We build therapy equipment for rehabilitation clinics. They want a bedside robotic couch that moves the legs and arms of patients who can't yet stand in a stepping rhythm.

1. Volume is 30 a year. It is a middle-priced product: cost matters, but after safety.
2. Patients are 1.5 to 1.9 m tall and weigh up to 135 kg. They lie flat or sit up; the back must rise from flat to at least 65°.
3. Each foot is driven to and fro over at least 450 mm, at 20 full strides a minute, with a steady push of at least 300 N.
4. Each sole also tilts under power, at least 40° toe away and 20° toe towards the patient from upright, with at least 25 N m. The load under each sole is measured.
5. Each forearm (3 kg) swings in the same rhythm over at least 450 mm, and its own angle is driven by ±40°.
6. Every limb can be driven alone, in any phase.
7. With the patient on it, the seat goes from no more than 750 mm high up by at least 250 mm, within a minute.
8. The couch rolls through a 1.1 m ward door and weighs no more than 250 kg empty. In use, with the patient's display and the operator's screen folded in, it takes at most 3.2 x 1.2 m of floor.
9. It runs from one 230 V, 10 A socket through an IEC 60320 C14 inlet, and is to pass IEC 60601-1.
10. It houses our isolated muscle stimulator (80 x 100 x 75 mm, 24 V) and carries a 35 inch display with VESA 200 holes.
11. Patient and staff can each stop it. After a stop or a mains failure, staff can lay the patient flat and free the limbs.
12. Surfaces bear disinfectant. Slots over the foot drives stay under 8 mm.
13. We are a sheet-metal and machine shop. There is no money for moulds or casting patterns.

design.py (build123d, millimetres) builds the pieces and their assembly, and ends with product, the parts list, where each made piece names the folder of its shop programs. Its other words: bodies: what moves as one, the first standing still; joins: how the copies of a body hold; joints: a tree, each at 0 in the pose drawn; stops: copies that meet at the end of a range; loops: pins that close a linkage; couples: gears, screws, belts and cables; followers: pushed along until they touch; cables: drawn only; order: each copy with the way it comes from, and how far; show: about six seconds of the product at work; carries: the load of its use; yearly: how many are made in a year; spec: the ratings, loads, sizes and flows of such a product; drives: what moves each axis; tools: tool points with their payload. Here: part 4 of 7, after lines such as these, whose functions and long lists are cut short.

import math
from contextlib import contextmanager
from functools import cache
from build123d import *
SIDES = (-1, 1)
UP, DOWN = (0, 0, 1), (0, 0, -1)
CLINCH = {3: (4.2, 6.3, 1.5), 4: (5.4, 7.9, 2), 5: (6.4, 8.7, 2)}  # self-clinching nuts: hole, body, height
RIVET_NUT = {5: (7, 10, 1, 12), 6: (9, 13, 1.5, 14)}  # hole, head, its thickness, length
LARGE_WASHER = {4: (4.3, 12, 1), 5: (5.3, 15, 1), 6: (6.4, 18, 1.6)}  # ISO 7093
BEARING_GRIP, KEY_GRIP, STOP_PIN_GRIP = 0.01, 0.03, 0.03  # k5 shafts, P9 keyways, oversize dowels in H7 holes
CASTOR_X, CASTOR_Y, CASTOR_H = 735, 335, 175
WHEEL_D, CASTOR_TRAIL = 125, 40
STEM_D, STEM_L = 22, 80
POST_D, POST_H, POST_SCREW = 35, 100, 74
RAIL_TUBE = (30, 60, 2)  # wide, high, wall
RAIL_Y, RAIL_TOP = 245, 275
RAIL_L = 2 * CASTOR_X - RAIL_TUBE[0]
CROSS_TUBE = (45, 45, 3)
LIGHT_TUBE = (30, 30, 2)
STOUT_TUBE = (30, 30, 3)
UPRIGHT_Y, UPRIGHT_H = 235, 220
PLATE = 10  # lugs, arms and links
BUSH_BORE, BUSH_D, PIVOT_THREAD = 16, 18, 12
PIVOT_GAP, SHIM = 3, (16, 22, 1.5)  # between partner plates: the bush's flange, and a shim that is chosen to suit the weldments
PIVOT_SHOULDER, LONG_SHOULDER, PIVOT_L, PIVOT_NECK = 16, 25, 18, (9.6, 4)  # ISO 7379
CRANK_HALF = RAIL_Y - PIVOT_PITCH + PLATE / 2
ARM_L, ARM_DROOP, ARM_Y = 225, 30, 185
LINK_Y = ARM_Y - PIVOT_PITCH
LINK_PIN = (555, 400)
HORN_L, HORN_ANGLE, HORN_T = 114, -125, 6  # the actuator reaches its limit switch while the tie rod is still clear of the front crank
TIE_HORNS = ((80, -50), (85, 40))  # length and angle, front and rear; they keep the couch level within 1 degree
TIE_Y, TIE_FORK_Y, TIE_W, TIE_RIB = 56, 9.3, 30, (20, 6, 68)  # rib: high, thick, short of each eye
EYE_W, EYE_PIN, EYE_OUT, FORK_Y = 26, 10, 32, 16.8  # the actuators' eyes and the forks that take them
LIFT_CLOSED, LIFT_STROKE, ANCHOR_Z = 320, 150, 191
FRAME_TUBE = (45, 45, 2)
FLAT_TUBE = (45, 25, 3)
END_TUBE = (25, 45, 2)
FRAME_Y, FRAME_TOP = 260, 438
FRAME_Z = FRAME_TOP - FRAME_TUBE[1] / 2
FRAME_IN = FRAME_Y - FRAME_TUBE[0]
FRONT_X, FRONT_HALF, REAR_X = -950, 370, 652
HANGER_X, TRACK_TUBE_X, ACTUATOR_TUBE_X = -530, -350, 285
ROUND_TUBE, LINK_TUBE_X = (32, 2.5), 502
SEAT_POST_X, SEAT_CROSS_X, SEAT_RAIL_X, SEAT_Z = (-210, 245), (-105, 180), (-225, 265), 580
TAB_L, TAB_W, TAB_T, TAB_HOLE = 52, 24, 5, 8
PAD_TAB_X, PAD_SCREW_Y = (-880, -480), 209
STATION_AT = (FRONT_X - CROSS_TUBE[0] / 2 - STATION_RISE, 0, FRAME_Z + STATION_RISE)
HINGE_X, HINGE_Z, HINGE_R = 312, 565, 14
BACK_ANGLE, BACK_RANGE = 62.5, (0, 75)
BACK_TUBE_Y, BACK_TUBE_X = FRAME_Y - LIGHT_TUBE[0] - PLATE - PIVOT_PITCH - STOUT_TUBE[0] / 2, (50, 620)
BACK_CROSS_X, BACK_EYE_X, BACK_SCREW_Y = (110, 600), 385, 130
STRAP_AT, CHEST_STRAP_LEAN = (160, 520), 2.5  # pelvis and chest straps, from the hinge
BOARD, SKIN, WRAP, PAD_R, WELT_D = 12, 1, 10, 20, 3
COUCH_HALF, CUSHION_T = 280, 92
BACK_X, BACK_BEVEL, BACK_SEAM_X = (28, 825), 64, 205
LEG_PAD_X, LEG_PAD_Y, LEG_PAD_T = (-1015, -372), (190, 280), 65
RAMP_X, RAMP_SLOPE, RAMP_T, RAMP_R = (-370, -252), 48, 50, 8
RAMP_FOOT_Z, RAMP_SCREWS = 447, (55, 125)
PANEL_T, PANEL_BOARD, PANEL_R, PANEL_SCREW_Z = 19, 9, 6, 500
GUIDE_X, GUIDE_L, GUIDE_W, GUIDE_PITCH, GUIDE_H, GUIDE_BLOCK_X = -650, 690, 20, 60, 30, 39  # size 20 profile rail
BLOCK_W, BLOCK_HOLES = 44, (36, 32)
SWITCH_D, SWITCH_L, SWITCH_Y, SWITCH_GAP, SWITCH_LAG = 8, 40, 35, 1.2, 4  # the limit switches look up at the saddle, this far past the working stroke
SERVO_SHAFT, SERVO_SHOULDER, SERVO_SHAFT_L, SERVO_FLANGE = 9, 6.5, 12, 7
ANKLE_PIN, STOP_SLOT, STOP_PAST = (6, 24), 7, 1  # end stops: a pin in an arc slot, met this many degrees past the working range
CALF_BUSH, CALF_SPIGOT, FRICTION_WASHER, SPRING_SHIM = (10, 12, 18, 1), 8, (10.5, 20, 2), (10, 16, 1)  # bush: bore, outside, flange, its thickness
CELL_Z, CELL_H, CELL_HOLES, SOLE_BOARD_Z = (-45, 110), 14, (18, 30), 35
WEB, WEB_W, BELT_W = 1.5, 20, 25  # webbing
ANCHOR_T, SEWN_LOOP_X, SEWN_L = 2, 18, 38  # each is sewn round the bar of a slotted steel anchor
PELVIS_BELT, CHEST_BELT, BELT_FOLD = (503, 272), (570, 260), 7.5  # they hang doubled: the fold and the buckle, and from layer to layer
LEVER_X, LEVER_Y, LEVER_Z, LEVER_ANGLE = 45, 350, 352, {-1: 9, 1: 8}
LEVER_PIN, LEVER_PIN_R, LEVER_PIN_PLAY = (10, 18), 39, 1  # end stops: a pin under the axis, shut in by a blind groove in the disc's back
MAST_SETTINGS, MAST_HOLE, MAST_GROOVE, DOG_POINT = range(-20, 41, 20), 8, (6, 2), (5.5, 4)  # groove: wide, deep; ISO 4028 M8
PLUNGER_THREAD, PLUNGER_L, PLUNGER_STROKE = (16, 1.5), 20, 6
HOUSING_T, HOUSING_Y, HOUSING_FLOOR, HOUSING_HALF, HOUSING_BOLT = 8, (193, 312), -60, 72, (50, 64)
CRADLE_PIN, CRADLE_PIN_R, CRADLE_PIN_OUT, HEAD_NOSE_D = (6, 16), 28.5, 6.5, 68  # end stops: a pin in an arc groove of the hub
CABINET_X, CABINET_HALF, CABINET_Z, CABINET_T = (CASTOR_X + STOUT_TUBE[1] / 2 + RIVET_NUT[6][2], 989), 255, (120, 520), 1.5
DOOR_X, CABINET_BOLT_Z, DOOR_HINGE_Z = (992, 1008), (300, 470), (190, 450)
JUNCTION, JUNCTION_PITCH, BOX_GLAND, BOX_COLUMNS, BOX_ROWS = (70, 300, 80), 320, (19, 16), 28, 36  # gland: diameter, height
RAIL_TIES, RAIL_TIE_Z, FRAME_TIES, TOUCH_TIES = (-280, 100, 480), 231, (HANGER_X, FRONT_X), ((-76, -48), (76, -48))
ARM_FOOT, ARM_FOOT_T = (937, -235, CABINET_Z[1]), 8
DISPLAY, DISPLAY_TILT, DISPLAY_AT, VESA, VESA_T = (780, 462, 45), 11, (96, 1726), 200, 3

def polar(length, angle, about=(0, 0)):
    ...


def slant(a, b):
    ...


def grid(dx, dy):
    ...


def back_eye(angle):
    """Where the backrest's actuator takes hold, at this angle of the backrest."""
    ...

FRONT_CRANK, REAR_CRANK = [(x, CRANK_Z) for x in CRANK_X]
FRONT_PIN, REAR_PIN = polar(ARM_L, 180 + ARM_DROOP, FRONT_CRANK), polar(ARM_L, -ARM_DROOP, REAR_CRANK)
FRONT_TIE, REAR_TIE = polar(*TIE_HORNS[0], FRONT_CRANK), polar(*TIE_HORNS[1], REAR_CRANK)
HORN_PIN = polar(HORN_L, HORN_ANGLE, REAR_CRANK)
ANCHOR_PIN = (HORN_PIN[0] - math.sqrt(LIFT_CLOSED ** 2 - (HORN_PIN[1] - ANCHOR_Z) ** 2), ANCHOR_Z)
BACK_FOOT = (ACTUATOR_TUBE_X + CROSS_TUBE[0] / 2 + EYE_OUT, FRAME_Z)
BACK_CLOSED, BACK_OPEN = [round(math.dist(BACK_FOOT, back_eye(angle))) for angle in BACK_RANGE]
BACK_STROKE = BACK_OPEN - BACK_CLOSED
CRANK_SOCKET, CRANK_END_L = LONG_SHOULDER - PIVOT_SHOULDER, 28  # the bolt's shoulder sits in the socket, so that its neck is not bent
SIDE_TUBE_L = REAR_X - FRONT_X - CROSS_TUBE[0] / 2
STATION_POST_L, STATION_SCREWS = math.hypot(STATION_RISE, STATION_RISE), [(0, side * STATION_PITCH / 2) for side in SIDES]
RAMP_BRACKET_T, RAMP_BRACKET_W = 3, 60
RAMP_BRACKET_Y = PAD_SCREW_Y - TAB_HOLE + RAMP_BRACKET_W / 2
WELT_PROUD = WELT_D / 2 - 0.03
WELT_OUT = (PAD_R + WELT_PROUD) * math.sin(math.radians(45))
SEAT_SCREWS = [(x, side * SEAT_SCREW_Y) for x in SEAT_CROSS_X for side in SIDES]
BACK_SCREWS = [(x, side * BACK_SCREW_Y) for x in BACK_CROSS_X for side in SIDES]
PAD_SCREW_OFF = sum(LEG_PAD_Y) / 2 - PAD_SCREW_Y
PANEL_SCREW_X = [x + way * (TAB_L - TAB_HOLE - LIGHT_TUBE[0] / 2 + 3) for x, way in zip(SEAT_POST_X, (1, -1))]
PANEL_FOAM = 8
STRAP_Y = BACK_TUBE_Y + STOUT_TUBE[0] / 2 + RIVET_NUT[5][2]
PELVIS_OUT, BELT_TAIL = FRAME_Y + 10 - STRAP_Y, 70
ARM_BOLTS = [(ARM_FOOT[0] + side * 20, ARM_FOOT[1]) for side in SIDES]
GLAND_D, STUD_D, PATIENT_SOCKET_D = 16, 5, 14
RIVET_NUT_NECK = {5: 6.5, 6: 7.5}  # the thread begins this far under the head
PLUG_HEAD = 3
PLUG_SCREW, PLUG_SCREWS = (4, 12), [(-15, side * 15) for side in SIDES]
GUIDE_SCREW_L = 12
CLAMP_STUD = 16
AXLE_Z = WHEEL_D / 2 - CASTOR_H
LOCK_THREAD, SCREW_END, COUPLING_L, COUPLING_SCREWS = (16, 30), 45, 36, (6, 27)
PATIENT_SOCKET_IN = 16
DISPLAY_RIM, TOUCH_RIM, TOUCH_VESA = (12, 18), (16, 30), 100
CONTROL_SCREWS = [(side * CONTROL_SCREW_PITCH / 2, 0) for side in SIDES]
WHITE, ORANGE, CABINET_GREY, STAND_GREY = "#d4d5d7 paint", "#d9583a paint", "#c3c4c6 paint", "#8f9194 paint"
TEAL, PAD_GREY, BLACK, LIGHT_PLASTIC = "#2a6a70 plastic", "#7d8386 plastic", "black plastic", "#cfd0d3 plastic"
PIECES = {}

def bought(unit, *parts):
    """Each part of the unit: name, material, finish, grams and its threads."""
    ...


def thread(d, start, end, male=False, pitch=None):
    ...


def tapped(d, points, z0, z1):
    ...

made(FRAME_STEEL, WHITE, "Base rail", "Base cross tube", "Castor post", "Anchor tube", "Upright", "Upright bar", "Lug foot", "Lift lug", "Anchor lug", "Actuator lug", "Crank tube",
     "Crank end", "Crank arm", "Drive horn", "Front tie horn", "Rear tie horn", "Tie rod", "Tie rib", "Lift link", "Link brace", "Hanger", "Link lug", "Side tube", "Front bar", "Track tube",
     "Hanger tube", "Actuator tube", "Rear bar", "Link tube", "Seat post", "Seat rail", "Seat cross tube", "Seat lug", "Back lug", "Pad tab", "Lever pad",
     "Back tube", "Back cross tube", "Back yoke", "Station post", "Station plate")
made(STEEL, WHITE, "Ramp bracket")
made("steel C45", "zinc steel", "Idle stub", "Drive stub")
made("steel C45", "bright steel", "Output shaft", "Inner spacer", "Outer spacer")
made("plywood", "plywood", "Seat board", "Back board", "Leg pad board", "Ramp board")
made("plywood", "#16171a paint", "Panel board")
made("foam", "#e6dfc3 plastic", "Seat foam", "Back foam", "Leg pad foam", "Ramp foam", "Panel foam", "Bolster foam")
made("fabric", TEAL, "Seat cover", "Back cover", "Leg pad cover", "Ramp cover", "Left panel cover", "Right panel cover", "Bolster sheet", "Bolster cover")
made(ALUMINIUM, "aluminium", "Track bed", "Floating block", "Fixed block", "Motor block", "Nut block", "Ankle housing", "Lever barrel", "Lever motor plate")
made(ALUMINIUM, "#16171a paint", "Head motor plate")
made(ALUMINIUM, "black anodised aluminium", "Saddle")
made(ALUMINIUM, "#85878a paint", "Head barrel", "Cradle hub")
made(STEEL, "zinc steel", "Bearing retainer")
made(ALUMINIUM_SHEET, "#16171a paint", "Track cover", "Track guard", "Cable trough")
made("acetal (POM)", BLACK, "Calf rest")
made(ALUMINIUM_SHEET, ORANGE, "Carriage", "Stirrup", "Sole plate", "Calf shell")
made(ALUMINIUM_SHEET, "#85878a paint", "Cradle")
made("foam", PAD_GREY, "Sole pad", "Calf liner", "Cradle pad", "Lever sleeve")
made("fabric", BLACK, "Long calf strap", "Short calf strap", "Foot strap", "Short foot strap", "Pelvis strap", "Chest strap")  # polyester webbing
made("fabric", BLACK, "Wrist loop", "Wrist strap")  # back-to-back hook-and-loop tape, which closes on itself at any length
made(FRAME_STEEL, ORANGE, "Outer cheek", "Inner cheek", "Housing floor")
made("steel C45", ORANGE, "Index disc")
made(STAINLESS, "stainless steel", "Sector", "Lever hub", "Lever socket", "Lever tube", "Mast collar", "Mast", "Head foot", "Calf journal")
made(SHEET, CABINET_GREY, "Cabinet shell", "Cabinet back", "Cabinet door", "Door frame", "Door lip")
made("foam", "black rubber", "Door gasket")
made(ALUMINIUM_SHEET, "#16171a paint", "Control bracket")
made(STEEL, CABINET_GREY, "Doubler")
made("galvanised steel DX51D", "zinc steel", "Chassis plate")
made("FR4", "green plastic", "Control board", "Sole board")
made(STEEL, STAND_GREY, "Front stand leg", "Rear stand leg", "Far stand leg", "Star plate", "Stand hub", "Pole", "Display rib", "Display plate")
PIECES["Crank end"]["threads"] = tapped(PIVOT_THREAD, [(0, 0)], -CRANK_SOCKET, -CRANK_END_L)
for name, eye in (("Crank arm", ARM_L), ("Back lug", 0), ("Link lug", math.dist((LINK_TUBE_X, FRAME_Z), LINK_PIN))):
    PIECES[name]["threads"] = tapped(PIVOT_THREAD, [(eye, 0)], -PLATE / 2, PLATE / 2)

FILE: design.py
for name, length, grams in (("Pivot bolt", PIVOT_SHOULDER, 70), ("Long pivot bolt", LONG_SHOULDER, 85)):
    bought(f"shoulder screw 16 x {length}, M12, ISO 7379, 12.9, zinc flake with the shoulder left bare",
           (name, "alloy steel 12.9", "zinc steel", grams, thread(PIVOT_THREAD, (0, 0, -PIVOT_NECK[1]), (0, 0, -PIVOT_L), male=True)))
bought("shim ring {} x {} x {}, steel, DIN 988".format(*SHIM), ("Pivot shim", "steel", "bright steel", 2.1))
bought("flanged composite bush 16 x 18 x 12, flange 24", ("Pivot bush", "mild steel strip with sintered bronze and PTFE lining", "tin", 6.3))
bought("shoulder screw 10 x 40, M8, ISO 7379, 12.9", ("Actuator pin", "alloy steel 12.9", "blackened steel", 39, thread(8, (0, 0, -2.8), (0, 0, -13), male=True)))
bought("tee nut M6 x 9, four prongs, steel", ("Tee nut", "mild steel", "zinc steel", 3.8, thread(6, (0, 0, -7.7), (0, 0, 1.3))))
bought("bore circlip DIN 472 47 x 1.75, groove 49.5 x 1.85", ("Circlip", "spring steel", "blackened steel", 6.5))
bought("parallel key DIN6885 A 8 x 7 x 25, steel C45", ("Shaft key", "steel C45", "bright steel", 10))
bought("parallel key DIN6885 A 5 x 5 x 25, steel C45", ("Stub key", "steel C45", "bright steel", 4.7))
bought("clamping index plunger M16 x 1.5 with star knob 34, sprung hardened pin 8, stroke 6", ("Star knob", "pa6", BLACK, 25),
       ("Plunger body", "steel", "blackened steel", 22, thread(PLUNGER_THREAD[0], (0, 0, 0), (0, 0, PLUNGER_L), male=True, pitch=PLUNGER_THREAD[1])))
bought("set screw with dog point ISO 4028 M8 x 12, with locking patch", ("Guide screw", "alloy steel", "blackened steel", 3, thread(8, (0, 0, 0), (0, 0, DOG_POINT[1] - GUIDE_SCREW_L), male=True)))
bought("adjustable clamping lever 63, stud M6 x 16", ("Clamping lever", "zinc", "chrome", 45, thread(6, (0, 0, 0), (0, 0, -CLAMP_STUD), male=True)))
bought("slotted spring pin ISO 8752 6 x 40, heavy duty, 26 kN", ("Spring pin", "spring steel", "blackened steel", 5.3))
bought("slotted spring pin ISO 8752 5 x 10, heavy duty, 17.5 kN", ("Dowel", "spring steel", "blackened steel", 0.9))
for d, grams in ((5, 2), (6, 4.3)):
    bought(f"blind rivet nut M{d}, flat head, sheet 0.5-3, steel", (f"Rivet nut M{d}", "steel", "zinc steel", grams, *tapped(d, [(0, 0)], -RIVET_NUT_NECK[d], -RIVET_NUT[d][3])))
for d, grams in ((4, 0.8), (5, 1.2), (6, 2.8)):
    bought("large washer ISO7093 M{}, {} x {}".format(d, *LARGE_WASHER[d][1:]), (f"Large washer M{d}", "steel", "zinc steel", grams))
bought("washer DIN 440 R, 9 x 28 x 3", ("Hub washer", "steel", "zinc steel", 13))
bought("angular contact ball bearing 7005, 25 x 47 x 12, sealed, for pairing, 7.4 kN",
       ("Inner ring 7005", "bearing steel", "bright steel", 30), ("Outer ring 7005", "bearing steel", "bright steel", 47))
for name, half, grams in (("Buckle", "socket", 18), ("Buckle tongue", "tongue", 14)):
    bought(f"{half} of an aluminium side release buckle for 25 mm webbing, with ladder lock and belt clip, 2 kN", (name, "aluminium", "#16171a paint", grams))
bought("cam buckle for 20 mm webbing, 1.5 kN", ("Cam buckle", "zinc", "#16171a paint", 22))
for name, width, d, grams in (("Strap anchor", WEB_W, 4, 9), ("Belt anchor", BELT_W, 5, 11)):
    bought(f"cranked anchor plate with a slot for {width} mm webbing and a hole for M{d}, 3 kN", (name, "steel", "blackened steel", grams))
bought("flanged plastic plain bearing 10 x 12 x 5, flange 18 x 1", ("Calf bush", "pa6", "grey plastic", 0.4))
bought("disc spring DIN 2093 C, 20 x 10.2 x 0.5, 254 N", ("Disc spring", "spring steel 51CrV4", "blackened steel", 0.91))
bought("shim ring {} x {} x {}, steel, DIN 988".format(*SPRING_SHIM), ("Spring shim", "steel", "bright steel", 1))
for name, size, grams in (("Ankle stop pin", ANKLE_PIN, 5.3), ("Lever stop pin", LEVER_PIN, 12.3), ("Cradle stop pin", CRADLE_PIN, 3.5)):
    bought("hardened dowel pin {} x {}, {} oversize".format(*size, STOP_PIN_GRIP), (name, "bearing steel", "ground steel", grams))
for name, grams in (("Seat", 6), ("Back", 8)):
    bought(f"vinyl welt cord 3, cut to length for the {name.lower()}", (f"{name} welt", "PVC", TEAL, grams))
bought("vinyl welt cord 3, cut to length for a cross seam", ("Cross welt", "PVC", TEAL, 0.6))
bought("fender washer 3.2 x 12 x 1", ("End washer", "steel", "zinc steel", 0.8))
bought("nylon spacer 3.2 x 6 x 4", ("Board spacer", "pa6", "white plastic", 0.1))
for name, section in (("Rail plug", RAIL_TUBE), ("Frame plug", FRAME_TUBE), ("Light tube plug", LIGHT_TUBE), ("Back tube plug", STOUT_TUBE)):
    bought("tube end plug for tube {} x {} x {}".format(*section), (name, "LDPE", LIGHT_PLASTIC, 8))
bought("tube end plug for tube {} x {} x {}, spread by two screws".format(*CROSS_TUBE), ("Front bar plug", "pa6", LIGHT_PLASTIC, 14, *tapped(4, PLUG_SCREWS, PLUG_HEAD, PLUG_HEAD - PLUG_SCREW[1])),
       ("Plug screw", "steel", "zinc steel", 1.6, thread(4, (0, 0, 0), (0, 0, -PLUG_SCREW[1]), male=True)))
bought("tube end plug with a head that slopes by 45 degrees, for tube {} x {} x {}".format(*STOUT_TUBE), ("Back tube cap", "LDPE", LIGHT_PLASTIC, 14))
bought("tube end plug for round tube 40 x 1.5", ("Pole cap", "LDPE", PAD_GREY, 9))
bought("twin-wheel bed castor 125, stem 22 x 80, with brake, 200 kg", ("Castor stem", "steel", "zinc steel", 300), ("Castor fork", "pa6", LIGHT_PLASTIC, 330),
       ("Castor wheel", "pa6", LIGHT_PLASTIC, 330), ("Castor tyre", "TPU", "#2e3236 rubber", 70), ("Castor cap", "pa6", "#3a3c3f plastic", 2))
bought("swivel castor 50 x 20, M10 x 15, 40 kg", ("Stand castor stem", "steel", "zinc steel", 30, thread(10, (0, 0, 0), (0, 0, 15), male=True)),
       ("Stand castor fork", "pa6", "#3a3c3f plastic", 25), ("Stand castor wheel", "pa6", "#3a3c3f plastic", 35))
# The patient's weight and the top ask 6400 N of the lift, and 1900 N of the backrest's actuator.
bought("linear actuator 24 V 4 A, 8000 N, 3.5 mm/s, stroke 150, self-locking screw, Hall sensor and limit switches",
       ("Lift actuator", "pa6", "#55565a plastic", 1800), ("Lift actuator rod", "steel", "#a9abae paint", 450))
bought(f"linear actuator 24 V 4 A, 6000 N, 5 mm/s, stroke {BACK_STROKE}, closed length {BACK_CLOSED}, self-locking screw, Hall sensor and limit switches",
       ("Back actuator", "pa6", LIGHT_PLASTIC, 1850), ("Back actuator rod", "steel", WHITE, 480))
SHAFT_TIP = SERVO_SHOULDER + SERVO_SHAFT_L
bought("servo motor 60 flange, 48 V 300 W 8 A, 0.95 N m, 3000 rpm, with keyed shaft 9 to order, 24 V brake and multi-turn encoder", ("Servo", "aluminium", BLACK, 1300),
       ("Servo rotor", "steel", "bright steel", 350, *tapped(3, [(0, 0)], SHAFT_TIP, SHAFT_TIP - 9)))
bought("servo motor 40 flange, 48 V 100 W 3 A, 0.32 N m, 3000 rpm, with keyed shaft 9 to order, 24 V brake, multi-turn encoder and two screwed plugs with cord grips",
       ("Cradle servo", "aluminium", BLACK, 580), ("Cradle plug", "brass", "nickel", 12), ("Cradle servo rotor", "steel", "bright steel", 90, *tapped(3, [(0, 0)], SHAFT_TIP, SHAFT_TIP - 9)))
bought("strain wave reducer, high-torque cup component set 20, 100 to 1, 52 N m, 107 N m peak, output 8 x M5", ("Circular spline", "cast iron", "grey steel", 130),
       ("Flexspline", "alloy steel", "bright steel", 56), ("Wave generator", "bearing steel", "bright steel", 84))
bought("profile rail 20 with two carriages, 690 long, 17.8 kN", ("Guide rail", "bearing steel", "ground steel", 1520),
       ("Guide block", "bearing steel", "ground steel", 300, *tapped(5, grid(*BLOCK_HOLES), GUIDE_H, GUIDE_H - 6)))
bought("ball screw and nut 16 x 16, thread 701 long, 7.1 kN", ("Ball nut", "bearing steel", "grey steel", 228),
       ("Ball screw", "bearing steel", "bright steel", 1080, thread(12, (0, 0, LOCK_THREAD[0]), (0, 0, LOCK_THREAD[1]), male=True, pitch=1)))
bought("precision lock nut M12 x 1", ("Screw lock nut", "steel", "blackened steel", 20, thread(12, (0, 0, 0), (0, 0, 14), pitch=1)))
bought("jaw coupling 30 x 36, bores 9 with keyway and 10, 7 N m", ("Coupling", "aluminium", "aluminium", 48, *[thread(4, (5, 0, z), (15, 0, z)) for z in COUPLING_SCREWS]))
bought("rubber buffer 10 x 13, stud M4 x 10", ("Buffer", "rubber", "black rubber", 3, thread(4, (0, 0, 0), (0, 0, -10), male=True)))
bought("inductive proximity sensor M8 x 1 x 40, 2 mm on all metals, 24 V, PNP, NC, with lock nut",
       ("Limit switch", "brass", "nickel", 12, thread(8, (0, 0, 0), (0, 0, -SWITCH_L), male=True, pitch=1)), ("Switch nut", "brass", "nickel", 3, thread(8, (0, 0, 0), (0, 0, -4), pitch=1)))
bought("brushless worm gearbox motor 48 V 200 W 6 A, 100 to 1, 32 N m, hollow shaft 15, pilot 40, with absolute multi-turn encoder and 24 V brake",
       ("Pedal gearbox", "aluminium", "#6b6d70 paint", 850), ("Pedal gear sleeve", "steel", "bright steel", 160), ("Pedal motor", "aluminium", "#101114 paint", 1500),
       ("Pedal encoder", "aluminium", "aluminium", 90), ("Pedal plugs", "brass", "nickel", 120))
bought("single-point load cell 100 kg, 70 x 22 x 14, 5 V bridge", ("Load cell", "aluminium", "aluminium", 48, *tapped(5, [(0, side * y) for side in SIDES for y in CELL_HOLES], 0, CELL_H)))
bought("two-axis servo drive 48 V, 2 x 10 A, 30 A peak, CANopen, with brake outputs and their release input, limit inputs, two-channel STO and short-circuit braking", ("Servo drive", "aluminium", BLACK, 480))
bought("safety relay 24 V, two channels, monitored manual reset, feedback loop, four contacts of 8 A", ("Safety relay", "pa6", "yellow plastic", 190))
bought("shunt regulator 48 V, 100 W, with its brake resistor", ("Brake chopper", "aluminium", "aluminium", 220))
bought("fuse block 58 V DC 100 A with minus bar, blade fuses 4 x 25 A and 1 x 5 A", ("Fuse block", "pbt", BLACK, 130))
bought("DC UPS 24 V 10 A with its own LiFePO4 battery of 2.5 Ah, charger and fuse, holds for 15 minutes", ("Battery", "ABS", "grey plastic", 900))
bought("contactor 48 V DC 63 A, coil 24 V, with mirror contact", ("Contactor", "pa6", "grey plastic", 420))
bought("eight-channel muscle stimulator, isolated, 24 V, CAN", ("Stimulator", "ABS", "white plastic", 380))
bought("power supply 230 V to 48 V 1500 W, twice that for 5 s, medical grade", ("Servo supply", "aluminium", "aluminium", 3000))
bought("power supply 230 V to 24 V 480 W, with four fused outputs, medical grade", ("Logic supply", "aluminium", "aluminium", 1250))
bought("junction box with terminals and glands, 300 x 80 x 70, IP54, with a screen between power and signals", ("Junction box", "ABS", "grey plastic", 900))
bought("mains entry module IEC 60320 C14, 230 V 10 A, with two-pole switch and fuse", ("Mains inlet", "pa6", BLACK, 30))
bought("axial fan 120 x 120 x 25, 24 V 4 W, 135 m3/h", ("Fan", "pbt", BLACK, 170))
bought("nylon screw gland with lock nut, thread M16 x 1.5, grips a cord of 4.5 to 7.2", ("Cable gland", "pa6", "grey plastic", 7, thread(GLAND_D, (0, 0, 0), (0, 0, -7), male=True, pitch=1.5)),
       ("Gland nut", "pa6", "grey plastic", 1.3, thread(GLAND_D, (0, 0, 0), (0, 0, -5), pitch=1.5)))
bought("P-clip 10 mm, band 12 wide, rubber-lined steel, M4", ("Cable clip", "steel", "zinc steel", 6.5))
bought("P-clip for a wrapped bundle of 14 mm, band 12 wide, rubber-lined steel, M5", ("Wrap clip", "steel", "zinc steel", 7.8))
bought("cable tie 3.6 x 140", ("Lever tie", "pa6", "grey plastic", 0.6))
bought("cable tie 3.6 on a self-adhesive mount 20 x 20", ("Cable tie", "pa6", "white plastic", 1))
bought("push-in rubber grommet for a 10 mm hole, 10 x 5, 4 mm panel", ("Pedal grommet", "rubber", "black rubber", 1))
bought("keyed rectangular connector 24 B, 24 poles, 48 V 40 A a pin, bulkhead housing and hood", ("Trunk connector", "aluminium", "#8f9194 paint", 620))
bought("keyed rectangular connector 24 B, 108 poles, 24 V 10 A a pin, screened bulkhead housing and hood", ("Signal connector", "aluminium", "#8f9194 paint", 580))
bought("touch-proof push-pull panel socket for electrode leads, 16 poles, M14 x 1, with nut",
       ("Patient socket", "pa6", "grey plastic", 6, thread(PATIENT_SOCKET_D, (0, 0, -0.5), (0, 0, -PATIENT_SOCKET_IN), male=True, pitch=1)),
       ("Patient socket nut", "pa6", "grey plastic", 0.5, thread(PATIENT_SOCKET_D, (0, 0, 0), (0, 0, -4), pitch=1)))
bought("cable tie 4.8 x 200", ("Pole tie", "pa6", BLACK, 1.2))
bought("crimp ring lug M5 for 2.5 mm2", ("Earth lug", "copper", "tin", 1.2))
bought("serrated lock washer DIN 6798 A 5.3 x 10 x 0.6", ("Earth lock washer", "spring steel", "zinc steel", 0.3))
bought("mushroom emergency stop, latching, for a 22 mm hole, 24 V, 2 NC", ("Stop button", "pa6", "red plastic", 28, thread(22, (0, 0, -0.5), (0, 0, -13), male=True, pitch=1.5)),
       ("Stop contacts", "pa6", "grey plastic", 32, thread(22, (0, 0, -CABINET_T), (0, 0, -13.5), pitch=1.5)))
bought("emergency stop station 68 x 68 x 53, IP65, latching mushroom, 24 V, 2 NC", ("Stop station", "PC", "grey plastic", 95, *tapped(4, STATION_SCREWS, 0, 10)),
       ("Stop station lid", "PC", "yellow plastic", 45), ("Stop station button", "pa6", "red plastic", 28))
bought("quarter-turn cabinet lock, barrel 19, ramped cam 35, grip 20.5", ("Lock barrel", "zinc", "chrome", 18, thread(19, (0, 0, 0), (0, 0, -16), male=True, pitch=1)), ("Lock cam", "zinc", "zinc steel", 36),
       ("Lock nut", "steel", "zinc steel", 3, thread(19, (0, 0, 0), (0, 0, -3), pitch=1)))
bought("steel hinge for welding, barrel 12 mm, through pin 7 grooved for an E-clip", ("Hinge pin", "mild steel S235", CABINET_GREY, 35), ("Hinge socket", "mild steel S235", CABINET_GREY, 17))
bought("patient's stop handset, latching mushroom, 24 V, 2 NC, with elastic hand strap and a coiled lead that draws out to 2 m",
       ("Handset", "ABS", BLACK, 120), ("Handset button", "pa6", "red plastic", 6), ("Handset strap", "fabric", BLACK, 3))
bought("control box 200 x 40 x 36, IP54, 24 V: latching mushroom with 2 NC, reset button with 1 NO, three hold-to-run buttons with 1 NO",
       ("Control box", "PC", "yellow plastic", 170, *tapped(4, CONTROL_SCREWS, 0, 10)), ("Control stop", "pa6", "red plastic", 28),
       ("Reset button", "pa6", "blue plastic", 8), ("Rescue button", "pa6", "white plastic", 8))
bought("35 inch display 24 V 60 W, VESA 200", ("Display", "ABS", "#1b1c1f plastic", 4300, *tapped(6, grid(VESA, VESA), 0, 12)), ("Display panel", "glass", "#c4c6d8 plastic", 2200),
       ("Display gasket", "foam", "black rubber", 4))
bought("13.3 inch touch panel computer 24 V 40 W, VESA 100", ("Touchscreen", "ABS", "#26272b plastic", 1700, *tapped(4, grid(TOUCH_VESA, TOUCH_VESA), 0, 12)),
       ("Touchscreen panel", "glass", "#8fa3d0 plastic", 500), ("Touchscreen gasket", "foam", "black rubber", 2))
bought("folding monitor arm with friction hinges and rotation stops, 8 kg, quick-release plate VESA 100", ("Arm base", "aluminium", WHITE, 600, *tapped(6, ARM_BOLTS, ARM_FOOT[2], ARM_FOOT[2] + ARM_FOOT_T)),
       ("Lower arm", "aluminium", WHITE, 520), ("Upper arm", "aluminium", WHITE, 640), ("Arm plate", "aluminium", WHITE, 110))
for name in ("Circlip", "Pedal grommet", "Disc spring"):
    PIECES[name]["flexible"] = True
for size in ("6000", "6001", "6002"):
    PIECES[f"Inner ring {size}"] = PIECES[f"Outer ring {size}"] = {"bought": f"BEARING {size}"}
PIECES.update({"Lock nut M8": {"bought": "ISO7040 M8"}, "Lock nut M5": {"bought": "ISO7040 M5"}, "Friction washer": {"bought": "NYLON M10"},
               "Jam nut": {"bought": "ISO4035 M12"}, "Lock nut M12": {"bought": "ISO7040 M12"}, "Washer M12": {"bought": "ISO7089 M12"},
               "Strap post": {"bought": "STANDOFF M4x12"}, "Track dowel": {"bought": "ISO2338 4x12"},
               "Earth stud": {"bought": "STUD M5x16"}, "Standoff": {"bought": "STANDOFF M6x10"}, "Hinge clip": {"bought": "DIN6799 5"},
               **{f"Nut M{d}": {"bought": f"ISO4032 M{d}"} for d in (3, 4, 5)}, **{f"Clinch nut M{d}": {"bought": f"CLINCH M{d}"} for d in CLINCH}})
SCREW_NORMS = {"Cap screw": "ISO4762 M", "Button screw": "ISO7380 M", "Set screw": "ISO4026 M"}


# ---------------------------------------------------------------- where each copy goes, and in which order

PLACES, BODIES, JOINS, ORDER = {}, {"base": []}, [], [[]]
JOINTS, LOOPS, COUPLES, FOLLOWERS, STOPS, DRIVES, TOOLS = [], [], [], [], [], [], []
X, Y = (1, 0, 0), (0, 1, 0)
BACKWARD, TOWARD_VIEWER = (-1, 0, 0), (0, -1, 0)
FLIP, CROSSWISE = Rot(180, 0, 0), Rot(0, 0, 90)
HAND = {-1: "left", 1: "right"}


def axes(origin, z=UP, x=None):
    return Location(Plane(origin, x_dir=x, z_dir=z))


def lift_z(z):
    return Pos(0, 0, z)


def side_view(point, y, angle=0, side=-1):
    """A place whose z points to that side, and whose x rises by the angle."""
    x, z = polar(1, angle)
    return axes((point[0], y, point[1]), (0, side, 0), (x, 0, z))


def point_of(place, point=(0, 0, 0)):
    return [round(v, 3) for v in (place * Pos(*point)).position]


def way_of(place, way=UP):
    return [round(v, 6) for v in (place * Pos(*way)).position - place.position]


def copy(name, place, body, **joins):
    """One more copy of a piece; the keywords join it to others."""
    PLACES.setdefault(name, []).append(place)
    label = f"{name}-{len(PLACES[name])}"
    BODIES.setdefault(body, []).append(label)
    for how, others in joins.items():
        JOINS.extend([label, other, how] for other in ([others] if isinstance(others, str) else others))
    return label


def step(labels, way, travel, *further):
    """Further moves lead on from the first one, away from its place."""
    route = {"path": [[round(travel * v, 4) for v in way], *map(list, further)]} if further else {"from": list(way), "travel": travel}
    ORDER[-1].append({"put": list(labels), **route})


def put(name, place, body, way=None, travel=60, **joins):
    """It comes from that way, or along its own z."""
    label = copy(name, place, body, **joins)
    step([label], way or way_of(place), travel)
    return label


def put_all(name, places, body, way=None, travel=60, **joins):
    labels = [copy(name, place, body, **joins) for place in places]
    step(labels, way or way_of(places[0]), travel)
    return labels


def screws(kind, d, length, face, points, body, *further, travel=0):
    """Screws whose heads bear on the plane z = 0 of that place."""
    size = f"{d}x{length}"
    name = f"{kind} M{size}"
    PIECES[name] = {"bought": SCREW_NORMS[kind] + size}
    labels = [copy(name, face * Pos(x, y, 0), body) for x, y in points]
    step(labels, way_of(face), travel or length + 2, *further)
    return labels


ONE = [(0, 0)]


def washered(kind, d, length, face, points, body, travel=0):
    """Screws with large washers, which lie on the plane z = 0 of that place."""
    put_all(f"Large washer M{d}", [face * Pos(x, y, 0) for x, y in points], body, travel=travel or 5)
    screws(kind, d, length, face * lift_z(LARGE_WASHER[d][2]), points, body, travel=travel)


def clinch_nuts(d, places, body, sheet):
    put_all(f"Clinch nut M{d}", places, body, travel=3, press=sheet)


def rivet_nuts(d, places, body, tube):
    put_all(f"Rivet nut M{d}", places, body, travel=RIVET_NUT[d][3] + 2, crimp=tube)


@contextmanager
def group(name, way, travel, *further):
    """What is put in here is built aside, and then comes from that way."""
    ORDER.append([])
    yield
    steps = ORDER.pop()
    ORDER[-1].append({"group": name, "steps": steps})
    step([f"@{name}"], way, travel, *further)


def joint(name, kind, on, moves, place, **more):
    JOINTS.append({"name": name, "type": kind, "on": on, "moves": moves, "at": point_of(place), "axis": way_of(place), **more})


def end_stops(moving, fixed):
    """The two meet at both ends of the last joint's range."""
    STOPS.extend({"joint": JOINTS[-1]["name"], "at": end, "between": [moving, fixed]} for end in JOINTS[-1]["range"])


def loop(first, second, point, y=0):
    LOOPS.append({"between": [first, second], "at": [point[0], y, point[1]], "axis": list(Y)})


def bearing(size, place, shaft_body, housing_body, way, travel=60, shaft=(), housing=()):
    rings = [copy(f"Inner ring {size}", place, shaft_body, press=shaft), copy(f"Outer ring {size}", place, housing_body, press=housing)]
    step(rings, way, travel)
    return rings


def bush(point, y, side, body, plate):
    """In the plate at y; its flange lies on that side."""
    return put("Pivot bush", side_view(point, y + side * PLATE / 2, side=side), body, travel=13, press=plate)


def shim(point, face, side, body, way=DOWN):
    put("Pivot shim", side_view(point, face, side=side), body, way, 40)


def pivot_bolt(point, y, side, body):
    """Into the plate at y; its head lies on that side, and a jam nut locks it from the other."""
    shim(point, y + side * PLATE / 2, side, body)
    put("Pivot bolt", side_view(point, y + side * PLATE / 2, side=side), body, travel=PIVOT_L + PIVOT_SHOULDER + 2)
    put("Jam nut", side_view(point, y - side * PLATE / 2, side=-side), body, travel=10)


def tie_pin(point, body):
    """Through both horns of the fork."""
    end = TIE_Y + LONG_SHOULDER / 2
    put("Long pivot bolt", side_view(point, end), body, travel=PIVOT_L + LONG_SHOULDER + 2)
    put("Washer M12", side_view(point, end, side=1), body, travel=20)
    put("Lock nut M12", side_view(point, end + 2.5, side=1), body, travel=20)


def actuator_pin(point, body):
    put("Actuator pin", side_view(point, 20), body, travel=55)
    put("Lock nut M8", side_view(point, 20, side=1), body, travel=15)


def plug(name, origin, way, across, body, tube):
    put(name, axes(origin, way, across), body, travel=14, press=tube)


def thread_on(name, place, body, along, **joins):
    ORDER[-1].append({"put": [copy(name, place, body, **joins)], "along": along})


def fit_strap(name, place, body, screw, buckle=None, buckle_at=None):
    """It is sewn round its anchor and gets its buckle before it is screwed on."""
    with group(f"{name.lower()} {len(PLACES.get(name, [])) + 1}", way_of(place), 12):
        anchor = put("Strap anchor" if screw[0] == 4 else "Belt anchor", place, body)
        sewn_on = [put(buckle, place * buckle_at, body)] if buckle == "Cam buckle" else []
        band = copy(name, place, body, tie=[anchor, *sewn_on])  # wound round their bars, and stitched to itself
        ORDER[-1].append({"put": [band], "in_place": "threaded"})
        if buckle and not sewn_on:
            thread_on(buckle, place * buckle_at, body, band, clamp=band)  # its ladder lock grips the webbing
    screws("Button screw", *screw, place * lift_z(ANCHOR_T), ONE, body)


def fit_base():
    rail_z = [RAIL_TOP - RAIL_TUBE[1] * share for share in (1.5, 0.5)]
    lower = [put("Base rail", Pos(0, side * RAIL_Y, rail_z[0]), "base") for side in SIDES]
    anchor_x = ANCHOR_PIN[0] - EYE_OUT - CROSS_TUBE[0] / 2
    anchor = put("Anchor tube", Pos(anchor_x, 0, ANCHOR_Z) * CROSSWISE, "base", UP, weld=lower)
    put_all("Anchor lug", [side_view(ANCHOR_PIN, side * FORK_Y) for side in SIDES], "base", X, weld=anchor)
    upper = [put("Base rail", Pos(0, side * RAIL_Y, rail_z[1]), "base", weld=rail) for side, rail in zip(SIDES, lower)]
    cross = [put("Base cross tube", Pos(end * CASTOR_X, 0, rail_z[1]) * CROSSWISE, "base", (end, 0, 0), weld=upper) for end in SIDES]
    posts = [axes((end * CASTOR_X, side * CASTOR_Y, CASTOR_H), UP, (0, side, 0)) for end in SIDES for side in SIDES]
    for k, post in enumerate(posts):
        put("Castor post", post, "base", way_of(post, X), weld=cross[k // 2])
    uprights = put_all("Upright", [axes((CASTOR_X, side * UPRIGHT_Y, RAIL_TOP + UPRIGHT_H / 2), X, UP) for side in SIDES], "base", UP, weld=cross[1])
    bar_z = RAIL_TOP + UPRIGHT_H + LIGHT_TUBE[1] / 2
    bar = put("Upright bar", Pos(CASTOR_X, 0, bar_z) * CROSSWISE, "base", weld=uprights)
    lugs = []
    for point in (FRONT_CRANK, REAR_CRANK):
        for side, rail in zip(SIDES, upper):
            foot = put("Lug foot", Pos(point[0], side * RAIL_Y, RAIL_TOP), "base", weld=rail)
            lugs.append((point, side, put("Lift lug", side_view(point, side * RAIL_Y, 90), "base", UP, weld=foot)))
    for point, side, plate in lugs:
        bush(point, side * RAIL_Y, -side, "base", plate)
    put_all("Cable tie", [side_view((x, RAIL_TIE_Z), RAIL_TUBE[0] / 2 - RAIL_Y, side=1) for x in RAIL_TIES], "base", travel=15, glue=upper[0])
    for side, tube in zip(SIDES, uprights):
        rivet_nuts(6, [axes((CASTOR_X + STOUT_TUBE[1] / 2, side * UPRIGHT_Y, z), X) for z in CABINET_BOLT_Z], "base", tube)
    for side, rail in zip(SIDES, lower):
        plug("Light tube plug", (CASTOR_X, side * CABINET_HALF, bar_z), (0, side, 0), X, "base", bar)
        for end in SIDES:
            plug("Rail plug", (end * RAIL_L / 2, side * RAIL_Y, rail_z[0]), (end, 0, 0), Y, "base", rail)
    for k, post in enumerate(posts, 1):
        place = Pos(post.position) * Rot(0, 0, 180)
        axle = place * axes((CASTOR_TRAIL, 0, AXLE_Z), Y, X)
        fork, wheel = f"castor {k} fork", f"castor {k} wheel"
        step([copy("Castor stem", place, "base"), copy("Castor fork", place, fork), copy("Castor wheel", axle, wheel),
              *[copy("Castor tyre", axle * lift_z(side * 21.5), wheel) for side in SIDES],
              *[copy("Castor cap", end, wheel) for end in (axle, axle * FLIP)]], DOWN, STEM_L + 5)
        screws("Set screw", 8, 8, post * axes((STEM_D / 2 - 0.1 + 8, 0, POST_SCREW), X), ONE, "base")
        joint(f"castor {k} swivel", "hinge", "base", fork, place)
        joint(f"castor {k} roll", "hinge", fork, wheel, axle)


def fit_crank(body, centre, arm_angle, horns):
    with group(body, UP, 250):
        tube = put("Crank tube", side_view(centre, 0), body, UP)
        for name, y, angle in horns + [("Crank arm", side * ARM_Y, arm_angle) for side in SIDES]:
            put(name, side_view(centre, y, angle), body, (0, math.copysign(1, y), 0), CRANK_HALF - abs(y) + 10, weld=tube)
        for side in SIDES:
            put("Crank end", side_view(centre, side * CRANK_HALF, side=side), body, travel=20, weld=tube)
    for side in SIDES:
        shim(centre, side * CRANK_HALF, side, body, UP)
        put("Long pivot bolt", side_view(centre, side * (CRANK_HALF - CRANK_SOCKET), side=side), body, travel=PIVOT_L + LONG_SHOULDER + 2)  # set with threadlocker
    joint(body, "hinge", "base", body, side_view(centre, 0))


def fit_actuator(name, foot, eye, on, onto, stroke, force, speed, *route):
    """The controller moves its rod; what the rod pushes follows."""
    case, ram = f"{name} actuator", f"{name} rod"
    x, z = polar(1, slant(foot, eye))
    place = axes((foot[0], 0, foot[1]), (x, 0, z), (z, 0, -x))
    parts = [copy(f"{name.title()} actuator", place, case), copy(f"{name.title()} actuator rod", place * lift_z(math.dist(foot, eye)), ram)]
    step(parts, *route)
    actuator_pin(foot, on)
    actuator_pin(eye, onto)
    joint(f"{name} actuator eye", "hinge", on, case, side_view(foot, 0))
    joint(name, "slide", case, ram, place, range=[round(length - math.dist(foot, eye), 1) for length in stroke])
    loop(ram, onto, eye)
    DRIVES.append({"joint": name, "by": parts, "rated": force, "peak": force, "speed": speed, "brake": True})  # no brake but a screw that locks itself


def fit_lift():
    fork = [TIE_Y + side * TIE_FORK_Y for side in SIDES]
    fit_crank("front crank", FRONT_CRANK, 180 + ARM_DROOP, [("Front tie horn", y, TIE_HORNS[0][1]) for y in fork])
    fit_crank("rear crank", REAR_CRANK, -ARM_DROOP, [("Drive horn", side * FORK_Y, HORN_ANGLE) for side in SIDES] + [("Rear tie horn", y, TIE_HORNS[1][1]) for y in fork])
    with group("tie rod", UP, 150):
        tie = put("Tie rod", side_view(FRONT_TIE, TIE_Y, slant(FRONT_TIE, REAR_TIE)), "tie rod")
        put("Tie rib", PLACES["Tie rod"][0] * lift_z(-PLATE / 2) * Rot(-90, 0, 0), "tie rod", Y, weld=tie)
        for point in (FRONT_TIE, REAR_TIE):
            bush(point, TIE_Y, -1, "tie rod", tie)
    tie_pin(FRONT_TIE, "front crank")
    tie_pin(REAR_TIE, "rear crank")
    joint("tie rod eye", "hinge", "rear crank", "tie rod", side_view(REAR_TIE, TIE_Y))
    loop("tie rod", "front crank", FRONT_TIE, TIE_Y)
    fit_actuator("lift", ANCHOR_PIN, HORN_PIN, "base", "rear crank", (LIFT_CLOSED, LIFT_CLOSED + LIFT_STROKE), 8000, 3.5, DOWN, 150)
    with group("links", UP, 250):
        middle = [(a + b) / 2 for a, b in zip(REAR_PIN, LINK_PIN)]
        brace = put("Link brace", side_view(middle, 0), "links")
        for side in SIDES:
            link = put("Lift link", side_view(REAR_PIN, side * LINK_Y, slant(REAR_PIN, LINK_PIN)), "links", (0, side, 0), weld=brace)
            for point in (REAR_PIN, LINK_PIN):
                bush(point, side * LINK_Y, side, "links", link)
    for side in SIDES:
        pivot_bolt(REAR_PIN, side * ARM_Y, -side, "rear crank")
    joint("link eye", "hinge", "rear crank", "links", side_view(REAR_PIN, 0))

def fit_top_frame():
    tube_y, post_y = FRAME_Y - FRAME_TUBE[0] / 2, FRAME_Y - LIGHT_TUBE[0] / 2
    with group("top frame", UP, 300):
        with group("link tube", UP, 60):
            tube = put("Link tube", side_view((LINK_TUBE_X, FRAME_Z), 0), "top")
            for side in SIDES:
                put("Link lug", side_view((LINK_TUBE_X, FRAME_Z), side * ARM_Y, slant((LINK_TUBE_X, FRAME_Z), LINK_PIN)), "top", (0, side, 0), 40, weld=tube)
        sides = [put("Side tube", Pos(REAR_X - SIDE_TUBE_L / 2, side * tube_y, FRAME_Z), "top", (0, side, 0), weld=tube) for side in SIDES]
        front = put("Front bar", Pos(FRONT_X, 0, FRAME_Z) * CROSSWISE, "top", BACKWARD, weld=sides)
        post = put("Station post", Pos(*STATION_AT) * Rot(0, 45, 0) * Pos(STATION_POST_L / 2, 0, 0), "top", BACKWARD, weld=front)
        put("Station plate", Pos(*STATION_AT), "top", weld=post)
        put("Rear bar", Pos(REAR_X - END_TUBE[0] / 2, 0, FRAME_Z) * CROSSWISE, "top", weld=sides)
        put("Track tube", Pos(TRACK_TUBE_X, 0, FRAME_TOP - FLAT_TUBE[1] / 2) * CROSSWISE, "top", weld=sides)
        hanger_tube = put("Hanger tube", Pos(HANGER_X, 0, FRAME_Z) * CROSSWISE, "top", weld=sides)
        actuator_tube = put("Actuator tube", Pos(ACTUATOR_TUBE_X, 0, FRAME_Z) * CROSSWISE, "top", weld=sides)
        put_all("Actuator lug", [side_view(BACK_FOOT, side * FORK_Y) for side in SIDES], "top", X, weld=actuator_tube)
        rails = []
        for side, tube in zip(SIDES, sides):
            out = (0, side, 0)
            hanger = put("Hanger", side_view(FRONT_PIN, side * LINK_Y), "top", DOWN, weld=hanger_tube)
            bush(FRONT_PIN, side * LINK_Y, side, "top", hanger)
            put("Lever pad", side_view((LEVER_X, LEVER_Z + HOUSING_BOLT[1]), side * FRAME_IN, side=-side), "top", weld=tube)
            put_all("Pad tab", [axes((x, side * PAD_SCREW_Y, FRAME_TOP), UP, out) for x in PAD_TAB_X], "top", weld=tube)
            posts = put_all("Seat post", [axes((x, side * post_y, (FRAME_TOP + SEAT_Z - LIGHT_TUBE[1]) / 2), out, UP) for x in SEAT_POST_X], "top", UP, weld=tube)
            rails.append(put("Seat rail", Pos(sum(SEAT_RAIL_X) / 2, side * post_y, SEAT_Z - LIGHT_TUBE[1] / 2), "top", weld=posts))
            put("Ramp bracket", Pos(0, side * RAMP_BRACKET_Y, 0), "top", weld=[tube, posts[0]])
            for x, post, angle in zip(PANEL_SCREW_X, posts, (180, 0)):
                put("Pad tab", side_view((x, PANEL_SCREW_Z), side * FRAME_Y, angle, side), "top", weld=post)
            y = side * (FRAME_Y - LIGHT_TUBE[0] - PLATE / 2)
            plate = put("Seat lug", side_view((HINGE_X, HINGE_Z), y), "top", UP, weld=rails[-1])
            bush((HINGE_X, HINGE_Z), y, -side, "top", plate)
            plug("Frame plug", (REAR_X, side * tube_y, FRAME_Z), X, Y, "top", tube)
            end = axes((FRONT_X, side * FRONT_HALF, FRAME_Z), out, X)
            step([copy("Front bar plug", end, "top", press=front), *[copy("Plug screw", end * Pos(x, y, PLUG_HEAD), "top") for x, y in PLUG_SCREWS]], out, 14)
        put_all("Seat cross tube", [Pos(x, 0, SEAT_Z - LIGHT_TUBE[1] / 2) * CROSSWISE for x in SEAT_CROSS_X], "top", weld=rails)
        box = axes((ACTUATOR_TUBE_X - CROSS_TUBE[0] / 2, 0, FRAME_Z), BACKWARD, Y)
        ears = [(side * JUNCTION_PITCH / 2, 0) for side in SIDES]
        rivet_nuts(5, [box * Pos(x, y, 0) for x, y in ears], "top", actuator_tube)
        put("Junction box", box * lift_z(RIVET_NUT[5][2]), "top", DOWN, 80)
        screws("Cap screw", 5, 16, box * lift_z(RIVET_NUT[5][2] + 3), ears, "top")
        for x, tube in zip(FRAME_TIES, (hanger_tube, front)):
            put("Cable tie", Pos(x, 0, FRAME_TOP - CROSS_TUBE[1]) * FLIP, "top", travel=15, glue=tube)
        for side in SIDES:
            fit_lever_drive(side)
    for side in SIDES:
        pivot_bolt(FRONT_PIN, side * ARM_Y, -side, "front crank")
        pivot_bolt(LINK_PIN, side * ARM_Y, -side, "top")
    joint("hanger eye", "hinge", "front crank", "top", side_view(FRONT_PIN, 0))
    loop("links", "top", LINK_PIN)


def fit_cushion(name, place, body, travel, nuts, thick=BOARD, cover_name=None, board_place=None, foam_place=None, further=()):
    """The foam is glued to the board on the bench."""
    with group(f"{name.lower()} {len(PLACES.get(name + ' board', [])) + 1}", way_of(place), travel, *further):
        up = way_of(place)
        board = put(f"{name} board", board_place or place, body, up)
        put_all("Tee nut", [place * Pos(x, y, thick) for x, y in nuts], body, travel=12, press=board)
        put(f"{name} foam", foam_place or place, body, up, 20, glue=board)
        skin = put(cover_name or f"{name} cover", place, body, up, CUSHION_T + 10, glue=board)  # its hem is stapled as well as glued
        if f"{name} welt" in PIECES:
            put_all(f"{name} welt", [place * Pos(0, side * (COUCH_HALF - PAD_R + WELT_OUT), 0) for side in SIDES], body, up, CUSHION_T, sew=skin)
        if name == "Back":
            for side in SIDES:
                put("Cross welt", place * Pos(BACK_SEAM_X, side * (COUCH_HALF + WELT_PROUD), 0), body, (0, side, 0), 10, sew=skin)
    return skin


def fit_pads():
    for side in SIDES:
        facing = side_view((0, PANEL_SCREW_Z), side * (FRAME_Y + TAB_T), 0 if side < 0 else 180, side)
        board = side_view((0, PANEL_SCREW_Z), side * (FRAME_Y + TAB_T) + (PANEL_BOARD if side > 0 else 0))
        foam = board * lift_z(PANEL_BOARD if side < 0 else -PANEL_FOAM)
        fit_cushion("Panel", facing, "top", 40, [(-side * x, 0) for x in PANEL_SCREW_X], PANEL_BOARD, f"{HAND[side].title()} panel cover", board, foam)
        screws("Cap screw", 6, 14, side_view((0, PANEL_SCREW_Z), side * FRAME_Y, side=-side), [(x, 0) for x in PANEL_SCREW_X], "top", travel=120)
        y, middle = side * sum(LEG_PAD_Y) / 2, sum(LEG_PAD_X) / 2
        ramp = Pos(RAMP_X[0], y, RAMP_FOOT_Z) * Rot(0, -RAMP_SLOPE, 0)
        fit_cushion("Ramp", ramp, "top", 40, [(x, -side * PAD_SCREW_OFF) for x in RAMP_SCREWS])
        screws("Cap screw", 6, 16, ramp * lift_z(-RAMP_BRACKET_T) * FLIP, [(x, side * PAD_SCREW_OFF) for x in RAMP_SCREWS], "top", (0, -side * 120, 0))
        fit_cushion("Leg pad", Pos(middle, y, FRAME_TOP + TAB_T), "top", 120, [(x - middle, -side * PAD_SCREW_OFF) for x in PAD_TAB_X])
        screws("Cap screw", 6, 16, Pos(0, side * PAD_SCREW_Y, FRAME_TOP) * FLIP, [(x, 0) for x in PAD_TAB_X], "top")


def fit_seat():
    skin = fit_cushion("Seat", lift_z(SEAT_Z), "top", 60, SEAT_SCREWS)
    screws("Cap screw", 6, 16, lift_z(SEAT_Z - LIGHT_TUBE[2]) * FLIP, SEAT_SCREWS, "top", travel=47)
    TOOLS.append({"on": skin, "at": [150, 0, SEAT_Z + CUSHION_T], "payload_kg": 53})  # of a patient of 135 kg; backrest, pedals and cradles carry the rest
    return skin


BACK = Pos(HINGE_X, 0, HINGE_Z) * Rot(0, -BACK_ANGLE, 0)


def fit_backrest():
    half, up = STOUT_TUBE[1] / 2, way_of(BACK)
    with group("back frame", way_of(BACK, X), 150):
        tubes = put_all("Back tube", [BACK * Pos(sum(BACK_TUBE_X) / 2, side * BACK_TUBE_Y, 0) * Rot(90 - 90 * side, 0, 0) for side in SIDES], "back", up)
        put_all("Back cross tube", [BACK * Pos(x, 0, 0) * CROSSWISE for x in BACK_CROSS_X], "back", weld=tubes)
        yoke = put("Back yoke", BACK * Pos(BACK_EYE_X, 0, 0) * CROSSWISE, "back", weld=tubes)
        put_all("Actuator lug", [side_view(back_eye(BACK_ANGLE), side * FORK_Y, BACK_ANGLE - 90) for side in SIDES], "back", way_of(BACK, DOWN), weld=yoke)
        lug_y = BACK_TUBE_Y + half + PLATE / 2
        for side, tube in zip(SIDES, tubes):
            put("Back lug", side_view((HINGE_X, HINGE_Z), side * lug_y, BACK_ANGLE + 180), "back", (0, side, 0), weld=tube)
        for side, tube in zip(SIDES, tubes):
            rivet_nuts(5, [BACK * axes((x, side * (BACK_TUBE_Y + half), 0), (0, side, 0)) for x in STRAP_AT], "back", tube)
            for name, x, end in zip(("Back tube plug", "Back tube cap"), BACK_TUBE_X, SIDES):
                plug(name, point_of(BACK, (x, side * BACK_TUBE_Y, 0)), way_of(BACK, (end, 0, 0)), Y, "back", tube)
    for side in SIDES:
        pivot_bolt((HINGE_X, HINGE_Z), side * lug_y, side, "back")
    joint("back hinge", "hinge", "top", "back", side_view((HINGE_X, HINGE_Z), 0))
    fit_actuator("back", BACK_FOOT, back_eye(BACK_ANGLE), "top", "back", (BACK_CLOSED, BACK_OPEN), 6000, 5, (0.8, 0, 0.6), 80, (0, -500, 0))
    skin = fit_cushion("Back", BACK * lift_z(half), "back", 20, BACK_SCREWS, further=[(0, 0, 120)])
    screws("Cap screw", 6, 16, BACK * lift_z(half - LIGHT_TUBE[2]) * FLIP, BACK_SCREWS, "back", travel=47)
    TOOLS.append({"on": skin, "at": point_of(BACK, (330, 0, half + CUSHION_T)), "payload_kg": 60})
    with group("bolster", way_of(BACK, X), 200):
        sheet = put("Bolster sheet", BACK * lift_z(half), "back", up, rests=skin)
        pad = BACK * lift_z(half + CUSHION_T + SKIN)
        put("Bolster foam", pad, "back", up, glue=sheet)
        put("Bolster cover", pad, "back", up, 70, sew=sheet)


def fit_body_straps():
    pelvis, chest = [polar(along, BACK_ANGLE, (HINGE_X, HINGE_Z)) for along in STRAP_AT]
    for side, half in zip(SIDES, ("Buckle", "Buckle tongue")):
        fit_strap("Pelvis strap", side_view(pelvis, side * STRAP_Y, -90, side), "back", (5, 16), half, Pos(PELVIS_BELT[1], 0, PELVIS_OUT - WEB / 2))
        fit_strap("Chest strap", side_view(chest, side * STRAP_Y, CHEST_STRAP_LEAN - 90, side), "back", (5, 16), half, Pos(CHEST_BELT[1], 0, 0))
